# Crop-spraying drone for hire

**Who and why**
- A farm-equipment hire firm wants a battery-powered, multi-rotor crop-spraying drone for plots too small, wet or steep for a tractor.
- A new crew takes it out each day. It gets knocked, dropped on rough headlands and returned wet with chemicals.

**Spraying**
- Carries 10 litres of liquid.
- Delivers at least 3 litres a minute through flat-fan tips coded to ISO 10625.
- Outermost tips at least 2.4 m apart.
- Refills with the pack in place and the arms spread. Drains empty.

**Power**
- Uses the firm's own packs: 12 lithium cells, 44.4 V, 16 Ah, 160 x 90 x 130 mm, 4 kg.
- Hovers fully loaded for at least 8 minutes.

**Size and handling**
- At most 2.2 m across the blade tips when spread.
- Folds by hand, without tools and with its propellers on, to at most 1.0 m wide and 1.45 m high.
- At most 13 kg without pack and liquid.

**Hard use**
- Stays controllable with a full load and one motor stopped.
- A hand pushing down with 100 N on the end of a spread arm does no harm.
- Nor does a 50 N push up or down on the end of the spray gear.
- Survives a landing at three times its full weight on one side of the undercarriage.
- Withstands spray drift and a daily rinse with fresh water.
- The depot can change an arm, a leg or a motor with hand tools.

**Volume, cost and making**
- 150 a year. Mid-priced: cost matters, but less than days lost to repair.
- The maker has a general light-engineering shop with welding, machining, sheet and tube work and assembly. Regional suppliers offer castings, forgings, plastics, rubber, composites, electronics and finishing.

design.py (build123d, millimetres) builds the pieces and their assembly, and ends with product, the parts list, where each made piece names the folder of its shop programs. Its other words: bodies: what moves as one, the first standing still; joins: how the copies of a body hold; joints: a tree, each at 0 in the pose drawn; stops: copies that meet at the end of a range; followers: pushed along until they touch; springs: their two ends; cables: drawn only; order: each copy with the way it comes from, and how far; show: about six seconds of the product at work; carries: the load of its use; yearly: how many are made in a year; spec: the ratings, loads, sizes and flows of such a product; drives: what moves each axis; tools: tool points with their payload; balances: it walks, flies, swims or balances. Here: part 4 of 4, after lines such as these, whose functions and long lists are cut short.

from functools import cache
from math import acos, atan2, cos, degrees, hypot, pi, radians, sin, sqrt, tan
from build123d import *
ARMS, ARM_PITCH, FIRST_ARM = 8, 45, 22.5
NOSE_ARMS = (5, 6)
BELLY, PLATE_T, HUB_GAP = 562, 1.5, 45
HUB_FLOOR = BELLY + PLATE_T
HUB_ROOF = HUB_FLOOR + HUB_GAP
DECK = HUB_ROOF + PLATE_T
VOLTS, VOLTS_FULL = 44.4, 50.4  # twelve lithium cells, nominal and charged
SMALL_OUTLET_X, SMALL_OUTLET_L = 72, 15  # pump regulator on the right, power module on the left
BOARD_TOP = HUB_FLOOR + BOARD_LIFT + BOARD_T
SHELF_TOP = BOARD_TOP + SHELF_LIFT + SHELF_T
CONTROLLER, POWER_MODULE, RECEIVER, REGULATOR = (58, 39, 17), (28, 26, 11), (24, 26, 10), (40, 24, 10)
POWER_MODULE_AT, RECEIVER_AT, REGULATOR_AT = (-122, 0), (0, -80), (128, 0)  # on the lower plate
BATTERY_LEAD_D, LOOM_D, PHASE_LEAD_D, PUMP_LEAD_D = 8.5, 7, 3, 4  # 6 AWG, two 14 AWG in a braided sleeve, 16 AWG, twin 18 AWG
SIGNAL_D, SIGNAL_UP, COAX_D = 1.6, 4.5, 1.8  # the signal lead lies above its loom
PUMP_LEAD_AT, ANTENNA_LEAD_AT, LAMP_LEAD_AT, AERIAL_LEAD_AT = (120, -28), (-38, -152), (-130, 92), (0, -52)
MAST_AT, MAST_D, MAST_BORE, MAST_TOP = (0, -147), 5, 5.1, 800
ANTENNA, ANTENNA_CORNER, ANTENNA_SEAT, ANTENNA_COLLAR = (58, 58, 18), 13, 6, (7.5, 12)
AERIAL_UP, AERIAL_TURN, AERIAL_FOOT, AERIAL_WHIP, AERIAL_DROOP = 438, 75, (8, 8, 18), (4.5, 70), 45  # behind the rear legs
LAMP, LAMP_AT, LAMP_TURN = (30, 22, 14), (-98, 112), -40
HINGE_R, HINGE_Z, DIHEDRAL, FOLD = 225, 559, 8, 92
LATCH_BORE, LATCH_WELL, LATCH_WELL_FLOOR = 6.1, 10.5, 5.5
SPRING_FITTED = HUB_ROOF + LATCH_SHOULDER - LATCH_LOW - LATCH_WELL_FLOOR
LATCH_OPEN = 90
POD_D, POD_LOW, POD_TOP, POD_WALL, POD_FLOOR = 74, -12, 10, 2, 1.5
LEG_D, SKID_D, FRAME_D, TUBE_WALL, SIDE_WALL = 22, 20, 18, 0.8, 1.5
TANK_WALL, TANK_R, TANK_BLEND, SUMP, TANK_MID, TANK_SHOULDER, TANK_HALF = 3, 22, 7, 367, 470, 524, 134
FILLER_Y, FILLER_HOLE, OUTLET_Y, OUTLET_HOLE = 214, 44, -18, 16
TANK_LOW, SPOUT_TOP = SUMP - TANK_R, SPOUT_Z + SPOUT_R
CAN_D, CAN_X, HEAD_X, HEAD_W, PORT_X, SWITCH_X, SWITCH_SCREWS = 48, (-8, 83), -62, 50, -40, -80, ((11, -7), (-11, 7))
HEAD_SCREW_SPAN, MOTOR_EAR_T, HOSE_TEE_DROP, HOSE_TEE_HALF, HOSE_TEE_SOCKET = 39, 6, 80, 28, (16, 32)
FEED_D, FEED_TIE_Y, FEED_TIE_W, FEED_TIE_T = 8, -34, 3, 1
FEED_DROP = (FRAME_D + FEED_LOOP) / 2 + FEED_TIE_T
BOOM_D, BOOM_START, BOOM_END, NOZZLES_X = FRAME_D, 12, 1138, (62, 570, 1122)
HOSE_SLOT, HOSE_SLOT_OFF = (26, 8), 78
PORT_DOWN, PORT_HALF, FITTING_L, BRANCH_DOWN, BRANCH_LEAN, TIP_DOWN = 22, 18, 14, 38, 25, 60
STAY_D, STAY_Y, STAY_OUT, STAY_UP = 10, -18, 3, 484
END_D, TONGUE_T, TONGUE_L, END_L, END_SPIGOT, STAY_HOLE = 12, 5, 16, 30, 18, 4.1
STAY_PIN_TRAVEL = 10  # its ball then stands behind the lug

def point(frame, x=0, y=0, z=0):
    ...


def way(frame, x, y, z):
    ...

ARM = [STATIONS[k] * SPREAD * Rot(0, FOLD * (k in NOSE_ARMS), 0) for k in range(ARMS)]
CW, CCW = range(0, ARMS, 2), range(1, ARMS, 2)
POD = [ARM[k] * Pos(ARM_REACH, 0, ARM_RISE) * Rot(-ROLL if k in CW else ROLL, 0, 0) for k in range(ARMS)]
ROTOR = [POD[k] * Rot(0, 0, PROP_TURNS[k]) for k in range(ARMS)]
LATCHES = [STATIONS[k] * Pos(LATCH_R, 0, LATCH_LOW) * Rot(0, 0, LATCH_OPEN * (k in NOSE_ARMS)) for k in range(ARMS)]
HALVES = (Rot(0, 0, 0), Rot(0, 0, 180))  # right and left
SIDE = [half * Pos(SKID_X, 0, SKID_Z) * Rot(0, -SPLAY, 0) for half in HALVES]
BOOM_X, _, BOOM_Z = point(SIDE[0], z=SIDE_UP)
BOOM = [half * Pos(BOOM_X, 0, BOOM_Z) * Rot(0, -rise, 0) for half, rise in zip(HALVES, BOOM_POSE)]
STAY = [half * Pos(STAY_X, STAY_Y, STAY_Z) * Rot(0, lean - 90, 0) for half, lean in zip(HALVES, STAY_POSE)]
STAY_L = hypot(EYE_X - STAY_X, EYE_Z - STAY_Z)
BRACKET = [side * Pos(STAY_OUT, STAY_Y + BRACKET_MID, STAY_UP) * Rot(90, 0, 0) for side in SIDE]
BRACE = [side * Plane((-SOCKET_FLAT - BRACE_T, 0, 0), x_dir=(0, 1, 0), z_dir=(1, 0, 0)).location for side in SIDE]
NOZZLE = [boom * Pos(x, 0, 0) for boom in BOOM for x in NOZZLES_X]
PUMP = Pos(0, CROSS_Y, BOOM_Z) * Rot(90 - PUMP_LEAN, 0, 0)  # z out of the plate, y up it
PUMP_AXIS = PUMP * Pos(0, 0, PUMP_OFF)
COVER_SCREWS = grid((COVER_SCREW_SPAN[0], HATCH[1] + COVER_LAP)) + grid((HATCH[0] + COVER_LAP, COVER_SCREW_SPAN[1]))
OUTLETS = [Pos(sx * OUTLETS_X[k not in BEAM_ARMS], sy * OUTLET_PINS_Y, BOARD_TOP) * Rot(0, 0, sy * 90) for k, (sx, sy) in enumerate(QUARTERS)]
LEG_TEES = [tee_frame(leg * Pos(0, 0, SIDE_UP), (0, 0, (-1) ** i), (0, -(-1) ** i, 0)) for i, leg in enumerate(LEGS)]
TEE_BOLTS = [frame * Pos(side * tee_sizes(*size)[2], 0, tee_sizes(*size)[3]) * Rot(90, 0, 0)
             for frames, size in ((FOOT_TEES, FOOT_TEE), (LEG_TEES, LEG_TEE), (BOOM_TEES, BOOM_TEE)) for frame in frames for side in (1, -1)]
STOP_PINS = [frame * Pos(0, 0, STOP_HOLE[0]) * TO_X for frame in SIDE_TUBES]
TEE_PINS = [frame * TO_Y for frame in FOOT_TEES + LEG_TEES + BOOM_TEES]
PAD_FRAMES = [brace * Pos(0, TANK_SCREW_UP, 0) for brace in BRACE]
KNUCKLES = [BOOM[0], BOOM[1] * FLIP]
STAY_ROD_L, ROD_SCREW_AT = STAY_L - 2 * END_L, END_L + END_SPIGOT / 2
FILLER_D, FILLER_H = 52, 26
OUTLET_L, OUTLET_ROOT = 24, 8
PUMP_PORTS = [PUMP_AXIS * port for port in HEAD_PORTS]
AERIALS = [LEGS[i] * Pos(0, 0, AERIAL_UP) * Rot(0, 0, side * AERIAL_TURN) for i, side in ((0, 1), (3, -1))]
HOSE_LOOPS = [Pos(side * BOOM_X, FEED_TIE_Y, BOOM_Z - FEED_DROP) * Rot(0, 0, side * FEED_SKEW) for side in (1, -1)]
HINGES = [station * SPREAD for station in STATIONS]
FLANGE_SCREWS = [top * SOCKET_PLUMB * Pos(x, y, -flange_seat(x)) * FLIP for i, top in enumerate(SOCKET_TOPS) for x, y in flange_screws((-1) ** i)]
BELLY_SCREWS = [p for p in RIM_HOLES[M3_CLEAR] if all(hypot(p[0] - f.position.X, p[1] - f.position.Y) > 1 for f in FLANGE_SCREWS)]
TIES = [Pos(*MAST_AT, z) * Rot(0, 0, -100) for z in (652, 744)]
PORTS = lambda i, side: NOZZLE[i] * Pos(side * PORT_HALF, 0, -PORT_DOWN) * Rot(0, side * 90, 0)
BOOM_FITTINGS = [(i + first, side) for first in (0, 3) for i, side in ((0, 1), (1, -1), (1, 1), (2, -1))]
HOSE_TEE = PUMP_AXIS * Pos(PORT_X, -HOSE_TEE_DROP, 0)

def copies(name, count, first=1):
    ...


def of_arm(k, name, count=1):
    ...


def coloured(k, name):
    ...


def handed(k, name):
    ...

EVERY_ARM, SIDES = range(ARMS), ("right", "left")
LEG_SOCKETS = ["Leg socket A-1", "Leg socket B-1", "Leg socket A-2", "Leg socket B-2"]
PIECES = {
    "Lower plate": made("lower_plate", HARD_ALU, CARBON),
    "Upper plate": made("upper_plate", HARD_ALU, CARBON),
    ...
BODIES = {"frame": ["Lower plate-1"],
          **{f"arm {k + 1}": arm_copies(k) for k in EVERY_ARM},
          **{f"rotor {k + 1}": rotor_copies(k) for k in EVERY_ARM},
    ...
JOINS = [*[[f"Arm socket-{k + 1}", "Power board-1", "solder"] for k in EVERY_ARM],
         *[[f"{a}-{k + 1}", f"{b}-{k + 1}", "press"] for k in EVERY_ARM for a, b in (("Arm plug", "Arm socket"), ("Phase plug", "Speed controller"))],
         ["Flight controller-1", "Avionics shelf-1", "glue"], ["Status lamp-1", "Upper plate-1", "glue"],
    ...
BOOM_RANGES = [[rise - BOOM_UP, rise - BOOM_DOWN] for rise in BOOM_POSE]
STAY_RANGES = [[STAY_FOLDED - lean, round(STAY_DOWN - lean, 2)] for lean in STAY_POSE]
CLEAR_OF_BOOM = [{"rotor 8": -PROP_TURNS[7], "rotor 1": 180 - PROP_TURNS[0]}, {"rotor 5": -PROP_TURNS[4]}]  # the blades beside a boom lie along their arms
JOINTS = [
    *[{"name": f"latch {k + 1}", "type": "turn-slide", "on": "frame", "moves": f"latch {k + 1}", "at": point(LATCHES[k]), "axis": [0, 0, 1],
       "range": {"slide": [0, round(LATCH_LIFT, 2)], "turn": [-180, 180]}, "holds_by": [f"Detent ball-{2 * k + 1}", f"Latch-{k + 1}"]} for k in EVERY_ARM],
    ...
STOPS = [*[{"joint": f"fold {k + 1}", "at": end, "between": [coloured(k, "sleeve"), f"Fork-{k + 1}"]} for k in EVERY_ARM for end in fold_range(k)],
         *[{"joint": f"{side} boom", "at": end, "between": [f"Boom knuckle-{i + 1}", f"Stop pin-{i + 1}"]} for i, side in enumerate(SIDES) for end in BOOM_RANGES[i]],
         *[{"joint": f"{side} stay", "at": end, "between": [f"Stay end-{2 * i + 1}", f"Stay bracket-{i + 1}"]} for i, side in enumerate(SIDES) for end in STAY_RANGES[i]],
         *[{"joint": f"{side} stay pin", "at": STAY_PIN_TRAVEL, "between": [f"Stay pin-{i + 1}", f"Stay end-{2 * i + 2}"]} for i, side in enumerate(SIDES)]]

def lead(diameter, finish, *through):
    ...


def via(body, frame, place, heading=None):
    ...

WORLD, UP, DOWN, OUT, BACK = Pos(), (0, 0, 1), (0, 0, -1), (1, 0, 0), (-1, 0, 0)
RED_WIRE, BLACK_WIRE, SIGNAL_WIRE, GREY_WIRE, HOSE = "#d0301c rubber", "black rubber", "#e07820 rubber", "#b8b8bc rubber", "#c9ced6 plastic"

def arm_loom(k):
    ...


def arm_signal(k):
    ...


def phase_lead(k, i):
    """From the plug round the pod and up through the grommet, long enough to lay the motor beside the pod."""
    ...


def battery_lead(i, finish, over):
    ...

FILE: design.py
def aerial_lead(i):
    side, (x, y), low = (1, -1)[i], AERIAL_LEAD_AT, BELLY - 9
    foot = LEG_D / 2 + AERIAL_FOOT[0] - 2
    return lead(COAX_D, BLACK_WIRE, *inside(((side * 3, RECEIVER_AT[1] + RECEIVER[1] / 2, HUB_FLOOR + 8), (0, 1, 0)), ((x + side * 1.2, y - 6, HUB_FLOOR + 8), (0, 1, 0)),
                                            ((x + side * 1.2, y, HUB_FLOOR + 2), DOWN), ((x + side * 1.2, y, BELLY - 2), DOWN), ((side * 7, y + 6, low), (side, 1, 0)),
                                            ((side * 140, 90, low), (side, 1, 0))),
                via("frame", AERIALS[i], (foot, 0, AERIAL_FOOT[2] + 50), DOWN), via("frame", AERIALS[i], (foot, 0, AERIAL_FOOT[2]), DOWN))


def lanyard(i):
    """From the stay pin's ring to the nut of the rod's screw."""
    ring, nut = (STAY_L - 17.7, -TONGUE_T / 2 - STAY_PIN_TRAVEL - 6.5, 0), (STAY_L - ROD_SCREW_AT, -STAY_D / 2 - 1, 2.8)
    return lead(1, "stainless steel", via(f"{SIDES[i]} stay pin", STAY[i], ring, BACK), via(f"{SIDES[i]} stay", STAY[i], (nut[0] - 10, -18, 14), UP),
                via(f"{SIDES[i]} stay", STAY[i], (nut[0] - 2, -10, 22), OUT), via(f"{SIDES[i]} stay", STAY[i], nut, DOWN))


def inside(*points):
    return [via("frame", WORLD, *(p if isinstance(p[0], tuple) else (p,))) for p in points]


def boom_hose(i, span):
    body, start, end = f"{SIDES[i]} boom", NOZZLES_X[span], NOZZLES_X[span + 1]
    mouth, wall = PORT_HALF + FITTING_L - 4, BOOM_D / 2 - TUBE_WALL / 2
    return lead(6, HOSE, via(body, BOOM[i], (start + mouth, 0, -PORT_DOWN), OUT), via(body, BOOM[i], (start + mouth + 8, 0, -PORT_DOWN), OUT),
                via(body, BOOM[i], (start + HOSE_SLOT_OFF, 0, -wall), (1, 0, 0.62)), via(body, BOOM[i], (start + HOSE_SLOT_OFF + 35, 0, 1), OUT),
                via(body, BOOM[i], (end - HOSE_SLOT_OFF - 35, 0, 1), OUT), via(body, BOOM[i], (end - HOSE_SLOT_OFF, 0, -wall), (1, 0, -0.62)),
                via(body, BOOM[i], (end - mouth - 8, 0, -PORT_DOWN), OUT), via(body, BOOM[i], (end - mouth, 0, -PORT_DOWN), OUT))


def feed_hose(i):
    """From the tee through its loop under the side tube, and round to the first nozzle; it slides back through the loop as the boom comes down."""
    side, body, mouth = (1, -1)[i], f"{SIDES[i]} boom", NOZZLES_X[0] - PORT_HALF - FITTING_L
    return lead(FEED_D, HOSE, *[via("frame", HOSE_TEE, (side * (HOSE_TEE_HALF + x), 0, 0), (side, 0, 0)) for x in (-6, 8)],
                via("frame", WORLD, (side * (BOOM_X - 38), FEED_TIE_Y - 15, BOOM_Z - FEED_DROP - 15), (side, 0, 0.22)),
                via("frame", HOSE_LOOPS[i], (0, 3, -5), (side, 0.14, 0.28)), via(body, BOOM[i], (mouth - 16, -side * 5.2, -PORT_DOWN - 0.7), (1, side * 0.72, 0.08)),
                via(body, BOOM[i], (mouth, 0, -PORT_DOWN), OUT), via(body, BOOM[i], (mouth + 6, 0, -PORT_DOWN), OUT))


MID, ON_FLOOR = SHELF_TOP + 6, HUB_FLOOR + 6
# Rails and circuits:
# 44.4 V (50.4 V charged) from the 12-cell battery on the tray, 70 A hovering, 128 A rated and 235 A for seconds: 250 A anti-spark plugs, two 6 AWG silicone leads,
# power board. Pulling the plug cuts every drive. The board's suppressor clamps under 90 V, and all that is on this rail bears 100 V.
# The battery is not fitted; it brings its own main fuse, cell protection and thermistor.
# 44.4 V, 9 A hovering, 16 A rated and 29 A at most, to each of eight 40 A speed controllers: 30 A fuse, XT60 outlet, a sleeved pair of 14 AWG through the arm;
# an MR60 plug and three phase leads to its winding, which takes 16 A hovering, 20 A rated and 36 A for seconds.
# 5 V 3 A from the power module (fused outlet, 2 A) for flight controller, receiver, antenna with compass, and status lamp. The receiver's two aerials are on the rear legs.
# 12 V 5 A from the pump regulator (fused outlet, 3 A) for the pump, through its pressure switch.
# The flight controller sends one signal lead to each speed controller and one to the pump regulator; the radio disarms them. No motor has a brake or an encoder.
# Leads of two or more cores are drawn as one cable, without their small plugs
CABLES = [
    battery_lead(0, RED_WIRE, [((43, 70, DECK + 30), (1, 0.3, 0)), ((134, 58, DECK + 20), (1, -0.6, -0.15))]),
    battery_lead(1, BLACK_WIRE, [((0, 85, DECK + 30), (0.6, 0.8, 0)), ((72, 126, DECK + 14), (1, 0, -0.2))]),
    *[arm_loom(k) for k in EVERY_ARM], *[arm_signal(k) for k in EVERY_ARM], *[phase_lead(k, i) for k in EVERY_ARM for i in (-1, 0, 1)], *[aerial_lead(i) for i in (0, 1)],
    *[lead(3, RED_WIRE, *inside(*[((side * (SMALL_OUTLET_X + out), 0, BOARD_TOP + 3), (side, 0, 0)) for out in (4, SMALL_OUTLET_L)],
                                ((at[0] - side * size[0] / 2, 0, ON_FLOOR), (side, 0, 0))))
      for side, at, size in ((1, REGULATOR_AT, REGULATOR), (-1, POWER_MODULE_AT, POWER_MODULE))],
    lead(3, BLACK_WIRE, *inside(((*POWER_MODULE_AT, HUB_FLOOR + POWER_MODULE[2]), UP), ((POWER_MODULE_AT[0] + 20, 0, MID), OUT), ((1 - CONTROLLER[0] / 2, 0, MID), OUT))),
    lead(3, BLACK_WIRE, *inside(((RECEIVER_AT[0] + 6, RECEIVER_AT[1], HUB_FLOOR + RECEIVER[2]), UP), ((6, RECEIVER_AT[1] + 20, MID), (0, 1, 0)), ((6, -CONTROLLER[1] / 2, MID), (0, 1, 0)))),
    lead(SIGNAL_D, SIGNAL_WIRE, *inside(((CONTROLLER[0] / 2 - 1, 0, MID), OUT), ((REGULATOR_AT[0] - 12, 0, MID + 4), OUT), ((REGULATOR_AT[0] + 10, 0, HUB_FLOOR + REGULATOR[2]), DOWN))),
    lead(PUMP_LEAD_D, BLACK_WIRE, *inside(((PUMP_LEAD_AT[0], REGULATOR_AT[1], HUB_FLOOR + REGULATOR[2]), UP), ((PUMP_LEAD_AT[0], PUMP_LEAD_AT[1] / 2, HUB_FLOOR + 24), (0, -1, 0)),
                                          ((*PUMP_LEAD_AT, HUB_FLOOR + 10), DOWN), ((*PUMP_LEAD_AT, BELLY - 1), DOWN), ((PUMP_LEAD_AT[0], -14, BELLY - 14), (0, 1, 0)),
                                          ((110, 72, BELLY - 14), (-0.1, 1, 0)), ((104, 100, 515), DOWN), (94, 96, 410), (72, 22, 295)),
         via("frame", PUMP_AXIS, (CAN_X[1] - 36, CAN_D / 2, 0), (0, -1, 0))),
    *[lead(2, RED_WIRE, via("frame", PUMP_AXIS, (SWITCH_X + 8, 17, z), (0, 1, 0)), via("frame", PUMP_AXIS, (HEAD_X, HEAD_W / 2 + 1.5, z), OUT),
           via("frame", PUMP_AXIS, (CAN_X[0], HEAD_W / 2 + 1.5, z), OUT), via("frame", PUMP_AXIS, (CAN_X[1] - 41, CAN_D / 2 + 0.5, z + 9), OUT)) for z in (-10, -12.2)],
    lead(3.4, GREY_WIRE, *inside(((MAST_AT[0] - 20, MAST_AT[1] + 6, MAST_TOP - ANTENNA_SEAT), DOWN)), via("frame", TIES[1], (4.5, 0, 6), DOWN), via("frame", TIES[1], (4.5, 0, -3), DOWN),
         via("frame", TIES[0], (4.5, 0, 6), DOWN), via("frame", TIES[0], (4.5, 0, -1), DOWN),
         *inside((-6, -162, DECK + 24), (-24, -160, DECK + 19), ((*ANTENNA_LEAD_AT, DECK + 2), DOWN), ((*ANTENNA_LEAD_AT, HUB_ROOF - 2), DOWN), ((-33, -140, MID), (0.3, 1, 0)),
                 ((-10, -CONTROLLER[1] / 2, MID), (0, 1, 0)))),
    lead(3, GREY_WIRE, via("frame", Pos(*LAMP_AT, DECK) * Rot(0, 0, LAMP_TURN), (-LAMP[0] / 2, 0, 9), BACK),
         *inside((-128, 124, DECK + 14), (-133, 104, DECK + 16), ((*LAMP_LEAD_AT, DECK + 2), DOWN), ((*LAMP_LEAD_AT, HUB_ROOF - 2), DOWN), ((-118, 86, MID + 1), (1, -0.5, 0)),
                 ((-42, 50, MID + 4), (1, -0.4, 0)), ((-20, CONTROLLER[1] / 2, MID), (0, -1, 0)))),
    *[feed_hose(i) for i in (0, 1)], *[boom_hose(i, span) for i in (0, 1) for span in (0, 1)], *[lanyard(i) for i in (0, 1)]]


def put(names, frame=None, heading=UP, travel=30, **more):
    step = {"put": [names] if isinstance(names, str) else list(names), **more}
    return {**step, "from": way(frame, *heading), "travel": travel} if frame is not None else step


def group(name, *steps):
    return {"group": name, "steps": list(steps)}


def tee_bolts(*tees):
    """Each tee's pin, its nuts into their pockets, and its screws."""
    return [step for tee in tees for step in (put(f"Tee pin-{tee + 1}", TEE_PINS[tee], UP, 30), put(copies("Tee nut", 2, 2 * tee + 1), TEE_BOLTS[2 * tee], DOWN, 6),
                                              put(copies("Tee screw", 2, 2 * tee + 1), TEE_BOLTS[2 * tee], UP, 16))]


def arm_steps(k):
    n, pod, sleeve = k + 1, POD[k], ARM[k]
    bearing = lambda i: [f"Bearing outer ring-{2 * k + i}", f"Bearing inner ring-{2 * k + i}"]
    motor = group(f"motor {n}", put(f"Motor base-{n}"), put(f"Phase grommet-{n}", pod, DOWN, 6), put(bearing(1), pod, DOWN, 10), put(bearing(2), pod, UP, 10), put([f"Stator-{n}", f"Winding-{n}"], pod, UP, 25),
                  group(f"bell {n}", put(f"Motor bell-{n}"), put(f"Motor shaft-{n}", pod, UP, 40), put(f"Magnet ring-{n}", pod, DOWN, 10)),
                  put(f"Wave washer-{n}", pod, UP, 5), put(f"@bell {n}", pod, UP, 35), put(f"Shaft clip-{n}", ROTOR[k], (-1, 0, 0), 12))
    return [group(f"arm {n}", put(coloured(k, "sleeve")), put(f"Hinge bush-{2 * k + 1}", sleeve, (0, -1, 0), 12), put(f"Hinge bush-{2 * k + 2}", sleeve, (0, 1, 0), 12),
                  put(handed(k, "Arm tube"), sleeve, OUT, 60), put(f"Sleeve screw-{n}", sleeve, UP, 38),
                  group(f"pod {n}", put(coloured(k, "pod")), put(f"Neck bush-{n}", pod, BACK, 42)), put(f"@pod {n}", sleeve, OUT, 40),
                  put(f"Pod screw-{n}", pod, UP, 38), put(f"Pod nut-{n}", pod, DOWN, 6), put(f"Speed controller-{n}", pod, UP, 25), put(f"Pod tie-{n}", in_place="tied"),
                  put(f"Phase plug-{n}", path=[[8 * v for v in way(pod, *OUT)], [25 * v for v in way(pod, *UP)]]),
                  motor, put(f"@motor {n}", pod, UP, 15), put(of_arm(k, "Motor screw", 4), pod, UP, 35)),
            put(f"@arm {n}", HINGES[k], OUT, 20), put(f"Hinge pin-{n}", sleeve, (0, -1, 0), 50), put(f"Hinge spring-{n}", sleeve, (0, 1, 0), 12),
            put(f"Hinge nut-{n}", sleeve, (0, 1, 0), 10), put(f"Arm plug-{n}", OUTLETS[k], OUT, 9)]


def propeller_steps(k):
    return [put(handed(k, "Propeller"), POD[k], UP, 15), put(f"Propeller cap-{k + 1}", POD[k], UP, 10), put(of_arm(k, "Propeller screw", 2), POD[k], UP, 28)]


def side_steps(i):
    """One side of the landing frame, built outward from the cross tube."""
    n, side = i + 1, SIDE[i]
    legs = (2 * i, 2 * i + 1)
    return [put(f"Boom tee-{n}", HALVES[i], OUT, 25), put(f"Side tube-{n}", WORLD, (0, -1, 0), 110),
            group(f"knuckle {n}", put(f"Boom knuckle-{n}"), put(f"Pivot bush-{n}", WORLD, (0, 1, 0), 28), put(f"Pinch screw-{n}", KNUCKLES[i], UP, 18), put(f"Pinch nut-{n}", KNUCKLES[i], DOWN, 7)),
            put(f"@knuckle {n}", WORLD, (0, -1, 0), 80), put(f"Stop pin-{n}", STOP_PINS[i], UP, 30),
            *[step for j in legs for step in (put(f"Leg tee-{j + 1}", LEG_TEES[j], DOWN, 24), put(f"Leg-{j + 1}", side, UP, 150), put(LEG_SOCKETS[j], side, UP, 85))],
            group(f"skid {n}", put(f"Skid-{n}"), *[put(name, side, (0, (-1) ** j, 0), travel) for j in legs for name, travel in
                                                  ((f"Foot tee-{j + 1}", 200), (f"Skid foam-{j + 1}", 160), (f"Skid plug-{j + 1}", 14))]),
            put(f"@skid {n}", side, DOWN, 24), *tee_bolts(*legs, *[4 + j for j in legs], 8 + i)]


def brace_steps(i):
    """The stay is bolted to its bracket on the bench; the bracket's screws go in before the tank."""
    n = i + 1
    stay = group(f"stay {n}", put(f"Stay rod-{n}"), put(f"Stay end-{2 * i + 1}", STAY[i], BACK, 22), put(f"Stay end-{2 * i + 2}", STAY[i], OUT, 22),
                 put(of_arm(i, "Rod screw", 2), STAY[i], (0, 1, 0), 18), put(of_arm(i, "Rod nut", 2), STAY[i], (0, -1, 0), 8), put(f"Stay pin-{n}", STAY[i], (0, -1, 0), 10))
    bracket = group(f"bracket {n}", put(f"Stay bracket-{n}"), put(f"Stay washer-{2 * i + 1}", BRACKET[i], UP, 10), stay, put(f"@stay {n}", BRACKET[i], UP, 10),
                    put(f"Stay washer-{2 * i + 2}", BRACKET[i], UP, 5), put(f"Stay bolt-{n}", BRACKET[i], UP, 20), put(f"Stay nut-{n}", BRACKET[i], DOWN, 9))
    return [put(f"Brace-{n}", BRACE[i], DOWN, 35), put(of_arm(i, "Leg bolt", 4), SIDE[i], OUT, 38), put(of_arm(i, "Leg nut", 4), SIDE[i], BACK, 8),
            bracket, put(f"@bracket {n}", BRACE[i], UP, 35), put(of_arm(i, "Bracket screw", 2), BRACE[i], DOWN, 10)]


def boom_steps(i):
    n, boom = i + 1, BOOM[i]
    nozzles = [step for j in range(3 * i, 3 * i + 3) for step in [put([f"{name}-{j + 1}" for name in ("Nozzle body", "Nozzle cap", "Valve knob")], boom, OUT, BOOM_END - NOZZLES_X[j % 3] + 20)]]
    fittings = [put(f"Boom fitting-{j + 1}", PORTS(*BOOM_FITTINGS[j]), UP, 10) for j in range(4 * i, 4 * i + 4)]
    return [group(f"boom {n}", put(f"Boom-{n}"), *nozzles, put(f"Boom plug-{n}", boom, OUT, 14), put(of_arm(i, "Nozzle screw", 4), boom, (0, -1, 0), 20),
                  put(f"Stay lug-{n}", boom, (0, -1, 0), 6), put(of_arm(i, "Lug screw", 2), boom, (0, -1, 0), 22), *fittings,
                  put(f"Feed fitting-{n}", boom, BACK, 10), put(f"Port plug-{n}", boom, OUT, 10)),
            put(f"@boom {n}", boom, OUT, 42), put(f"Boom bolt-{n}", path=[[0, -32, 0], [(60, -60)[i], 0, -30]]),
            put(f"Boom nut-{n}", WORLD, (0, 1, 0), 10), put([f"Hose tie-{n}", f"Hose loop-{n}"], in_place="tied")]


ORDER = [
    put("Lower plate-1"), put(copies("Fork", ARMS), WORLD, UP, 20), put(copies("Hub post", 4), WORLD, UP, 10), put(copies("Belly screw", len(BELLY_SCREWS)), WORLD, DOWN, 12),
    group("landing frame", put("Cross tube-1"), *side_steps(0), *side_steps(1)), put("@landing frame", WORLD, DOWN, 20), put(copies("Socket screw", len(FLANGE_SCREWS)), WORLD, DOWN, 18),
    put(copies("Board standoff", 4), WORLD, UP, 12), put(copies("Board screw", 4), WORLD, DOWN, 8),
    group("power board", put("Power board-1"), put(copies("Arm socket", ARMS), WORLD, UP, 8)), put("@power board", WORLD, UP, 40),
    put(["Power module-1", "Receiver-1", "Pump regulator-1", *copies("Loom tie", ARMS)], WORLD, UP, 20), put(copies("Lead grommet", 2, 3), WORLD, UP, 8), put("Small relief tie-1", in_place="tied"),
    *[step for k in EVERY_ARM for step in arm_steps(k)],
    put(copies("Shelf spacer", 4), WORLD, UP, 24), put("Avionics shelf-1", WORLD, UP, 25), put(copies("Stack screw", 4), WORLD, UP, 22), put("Flight controller-1", WORLD, UP, 45),
    put(copies("Rim wall", ARMS), WORLD, UP, 48),
    group("deck", put("Upper plate-1"), put(copies("Cover nut", len(COVER_SCREWS)), WORLD, DOWN, 5),
          put([*copies("Battery grommet", 2), *copies("Lead grommet", 2), "Status lamp-1", "Mast foot-1"], WORLD, UP, 8),
          put(copies("Mast screw", 3), WORLD, UP, 30), put(copies("Mast nut", 3), WORLD, DOWN, 8), put(copies("Relief tie", 2), in_place="tied")),
    put("@deck", WORLD, UP, 15), put(copies("Deck screw", 4 * ARMS), WORLD, UP, 10), put(copies("Detent ball", 2 * ARMS), WORLD, UP, 10),
    *[put(copies(name, ARMS), WORLD, UP, 30) for name in ("Latch", "Latch spring", "Latch screw")],
    put("Hatch gasket-1", WORLD, UP, 10), put("Hatch cover-1", WORLD, UP, 10), put(copies("Cover screw", len(COVER_SCREWS)), WORLD, UP, 10), put(copies("Tray spacer", 4), WORLD, UP, 8),
    group("tray", put("Battery tray-1"), put(copies("Tray pad", 4), WORLD, UP, 5), put("Battery strap-1", in_place="threaded")), put("@tray", WORLD, UP, 20),
    put(copies("Tray screw", 4), WORLD, UP, 18), put(["Plus plug-1", "Minus plug-1"], WORLD, UP, 15),
    put("Mast-1", WORLD, UP, 25), put("Mast set screw-1", WORLD, OUT, 6), put(copies("Cable tie", 2), in_place="tied"), put(["Antenna-1", "Antenna collar-1"], WORLD, UP, 22),
    *brace_steps(0), *brace_steps(1), *[put(f"Aerial-{i + 1}", place, OUT, 10) for i, place in enumerate(AERIALS)], put(copies("Aerial tie", 2), in_place="tied"),
    group("tank", put("Tank-1"), *[put(of_arm(i, "Tank insert", 2), PAD_FRAMES[i], UP, 15) for i in (0, 1)], put("Filler neck-1", WORLD, UP, 30), put("Filler cap-1", WORLD, UP, 20),
          put("Tank outlet-1", WORLD, DOWN, 18)),
    put("@tank", path=[[0, 0, -90], [0, 420, 0]]), *[put(of_arm(i, "Tank screw", 2), BRACE[i], UP, 14) for i in (0, 1)],
    put("Pump plate-1", PUMP, UP, 20), put(copies("Pump saddle", 2), PUMP, DOWN, 24), put(copies("Saddle screw", 4), PUMP, UP, 14), put(copies("Pump damper", 4), PUMP, UP, 10),
    group("pump", put(["Pump motor-1", "Pump armature-1", "Pump head-1"]), put(copies("Head screw", 4), PUMP, BACK, 65), put(copies("Switch screw", 2), PUMP, BACK, 10)),
    put("@pump", PUMP, UP, 20), put(copies("Pump screw", 4), PUMP, UP, 50), put(copies("Pump nut", 4), PUMP, DOWN, 9),
    put("Pressure hose-1", PUMP_PORTS[1], UP, 12), put("Hose nut-2", PUMP_PORTS[1], UP, 38), put("Hose tee-1", PUMP_PORTS[1], UP, 18),
    put("Hose nut-1", PUMP_PORTS[0], UP, 20), put("Hose clip-1", WORLD, DOWN, 20), put("Suction hose-1", in_place="threaded"), *boom_steps(0), *boom_steps(1),
    *[step for k in EVERY_ARM for step in propeller_steps(k)]]

SPIN = 1440
product = {
    "name": "Folding eight-rotor crop spraying drone, 10 litres",
    "yearly": 150,
    "pieces": PIECES,
    "bodies": BODIES,
    "joins": JOINS,
    "joints": JOINTS,
    "stops": STOPS,
    "followers": [{"joint": f"latch {k + 1}.slide", "between": [f"Latch-{k + 1}", f"Detent ball-{2 * k + 1}"], "toward": -1} for k in EVERY_ARM],
    "springs": [{"copy": f"Latch spring-{k + 1}", "from": [f"latch {k + 1}", point(LATCHES[k], z=LATCH_WELL_FLOOR)],
                 "to": ["frame", point(LATCHES[k], z=LATCH_WELL_FLOOR + SPRING_FITTED)]} for k in EVERY_ARM],
    # 170 rpm/V is 0.056 N m an ampere in the winding: 20 A is rated and 36 A the peak. A rotor hovers at 3700 rpm on 0.85 N m; at 5100 rpm it lifts 60 N on 1.6 N m, 1.9 times its share of 25.5 kg.
    # Six nozzles pass 3.6 litres a minute at 3 bar, which takes 18 W of the pump shaft's 31.
    "drives": [*[{"joint": f"rotor {k + 1}", "by": [f"Stator-{k + 1}", f"Magnet ring-{k + 1}"], "rated": 1.1, "peak": 2.0, "speed": 30600, "brake": False} for k in EVERY_ARM],
               {"joint": "pump", "by": ["Pump motor-1", "Pump armature-1"], "rated": 0.1, "peak": 0.2, "speed": 18000, "brake": False}],
    "tools": [{"on": "Tank-1", "at": [0, OUTLET_Y, TANK_MID], "payload_kg": 10}],
    "balances": True,
    "cables": CABLES,
    "order": ORDER,
    "carries": [{"on": ["Tank-1"], "newtons": 100}, {"on": ["Battery tray-1"], "newtons": 40}],
    "show": [{"move": {"fold 7": -FOLD, **CLEAR_OF_BOOM[0], **CLEAR_OF_BOOM[1]}, "seconds": 0.8},
             {"move": {"fold 6": -FOLD}, "seconds": 0.8},
             {"move": {**{f"latch {k + 1}.turn": -LATCH_OPEN for k in NOSE_ARMS}, **{f"{side} boom": BOOM_RANGES[i][1] for i, side in enumerate(SIDES)}}, "seconds": 1.2},
             {"move": {f"{side} stay": STAY_RANGES[i][1] for i, side in enumerate(SIDES)}, "seconds": 0.8},
             {"move": {f"{side} stay pin": STAY_PIN_TRAVEL for side in SIDES}, "seconds": 0.3},
             {"move": {**{f"rotor {k + 1}": -SPIN if k in CW else SPIN for k in EVERY_ARM}, "pump": SPIN}, "seconds": 3, "steady": True}],
    "spec": {"grams": 10100, "volts": VOLTS, "watts": 3200,
             "loads": [{"on": "Black pod-1", "newtons": 118, "way": way(POD[0], *UP), "at": point(POD[0], z=POD_TOP)},  # 60 N m on the fold
                       {"on": "Black pod-1", "newtons": 100, "way": DOWN, "at": point(POD[0], z=POD_TOP)}],  # a hand, against the latch
             "flows": [{"of": "water", "bar": 0, "in": [0, FILLER_Y, SPOUT_TOP + FILLER_H / 2], "out": [0, OUTLET_Y, TANK_LOW - OUTLET_L + 2], "bore": 2},
                       {"of": "water", "bar": 4, "in": point(PUMP_PORTS[0], z=12), "out": point(HOSE_TEE, HOSE_TEE_HALF - 2), "bore": 6},
                       {"of": "water", "bar": 4, "in": point(PORTS(0, -1), z=FITTING_L - 2), "out": point(NOZZLE[0], z=-TIP_DOWN - 33), "bore": 1}]},
}
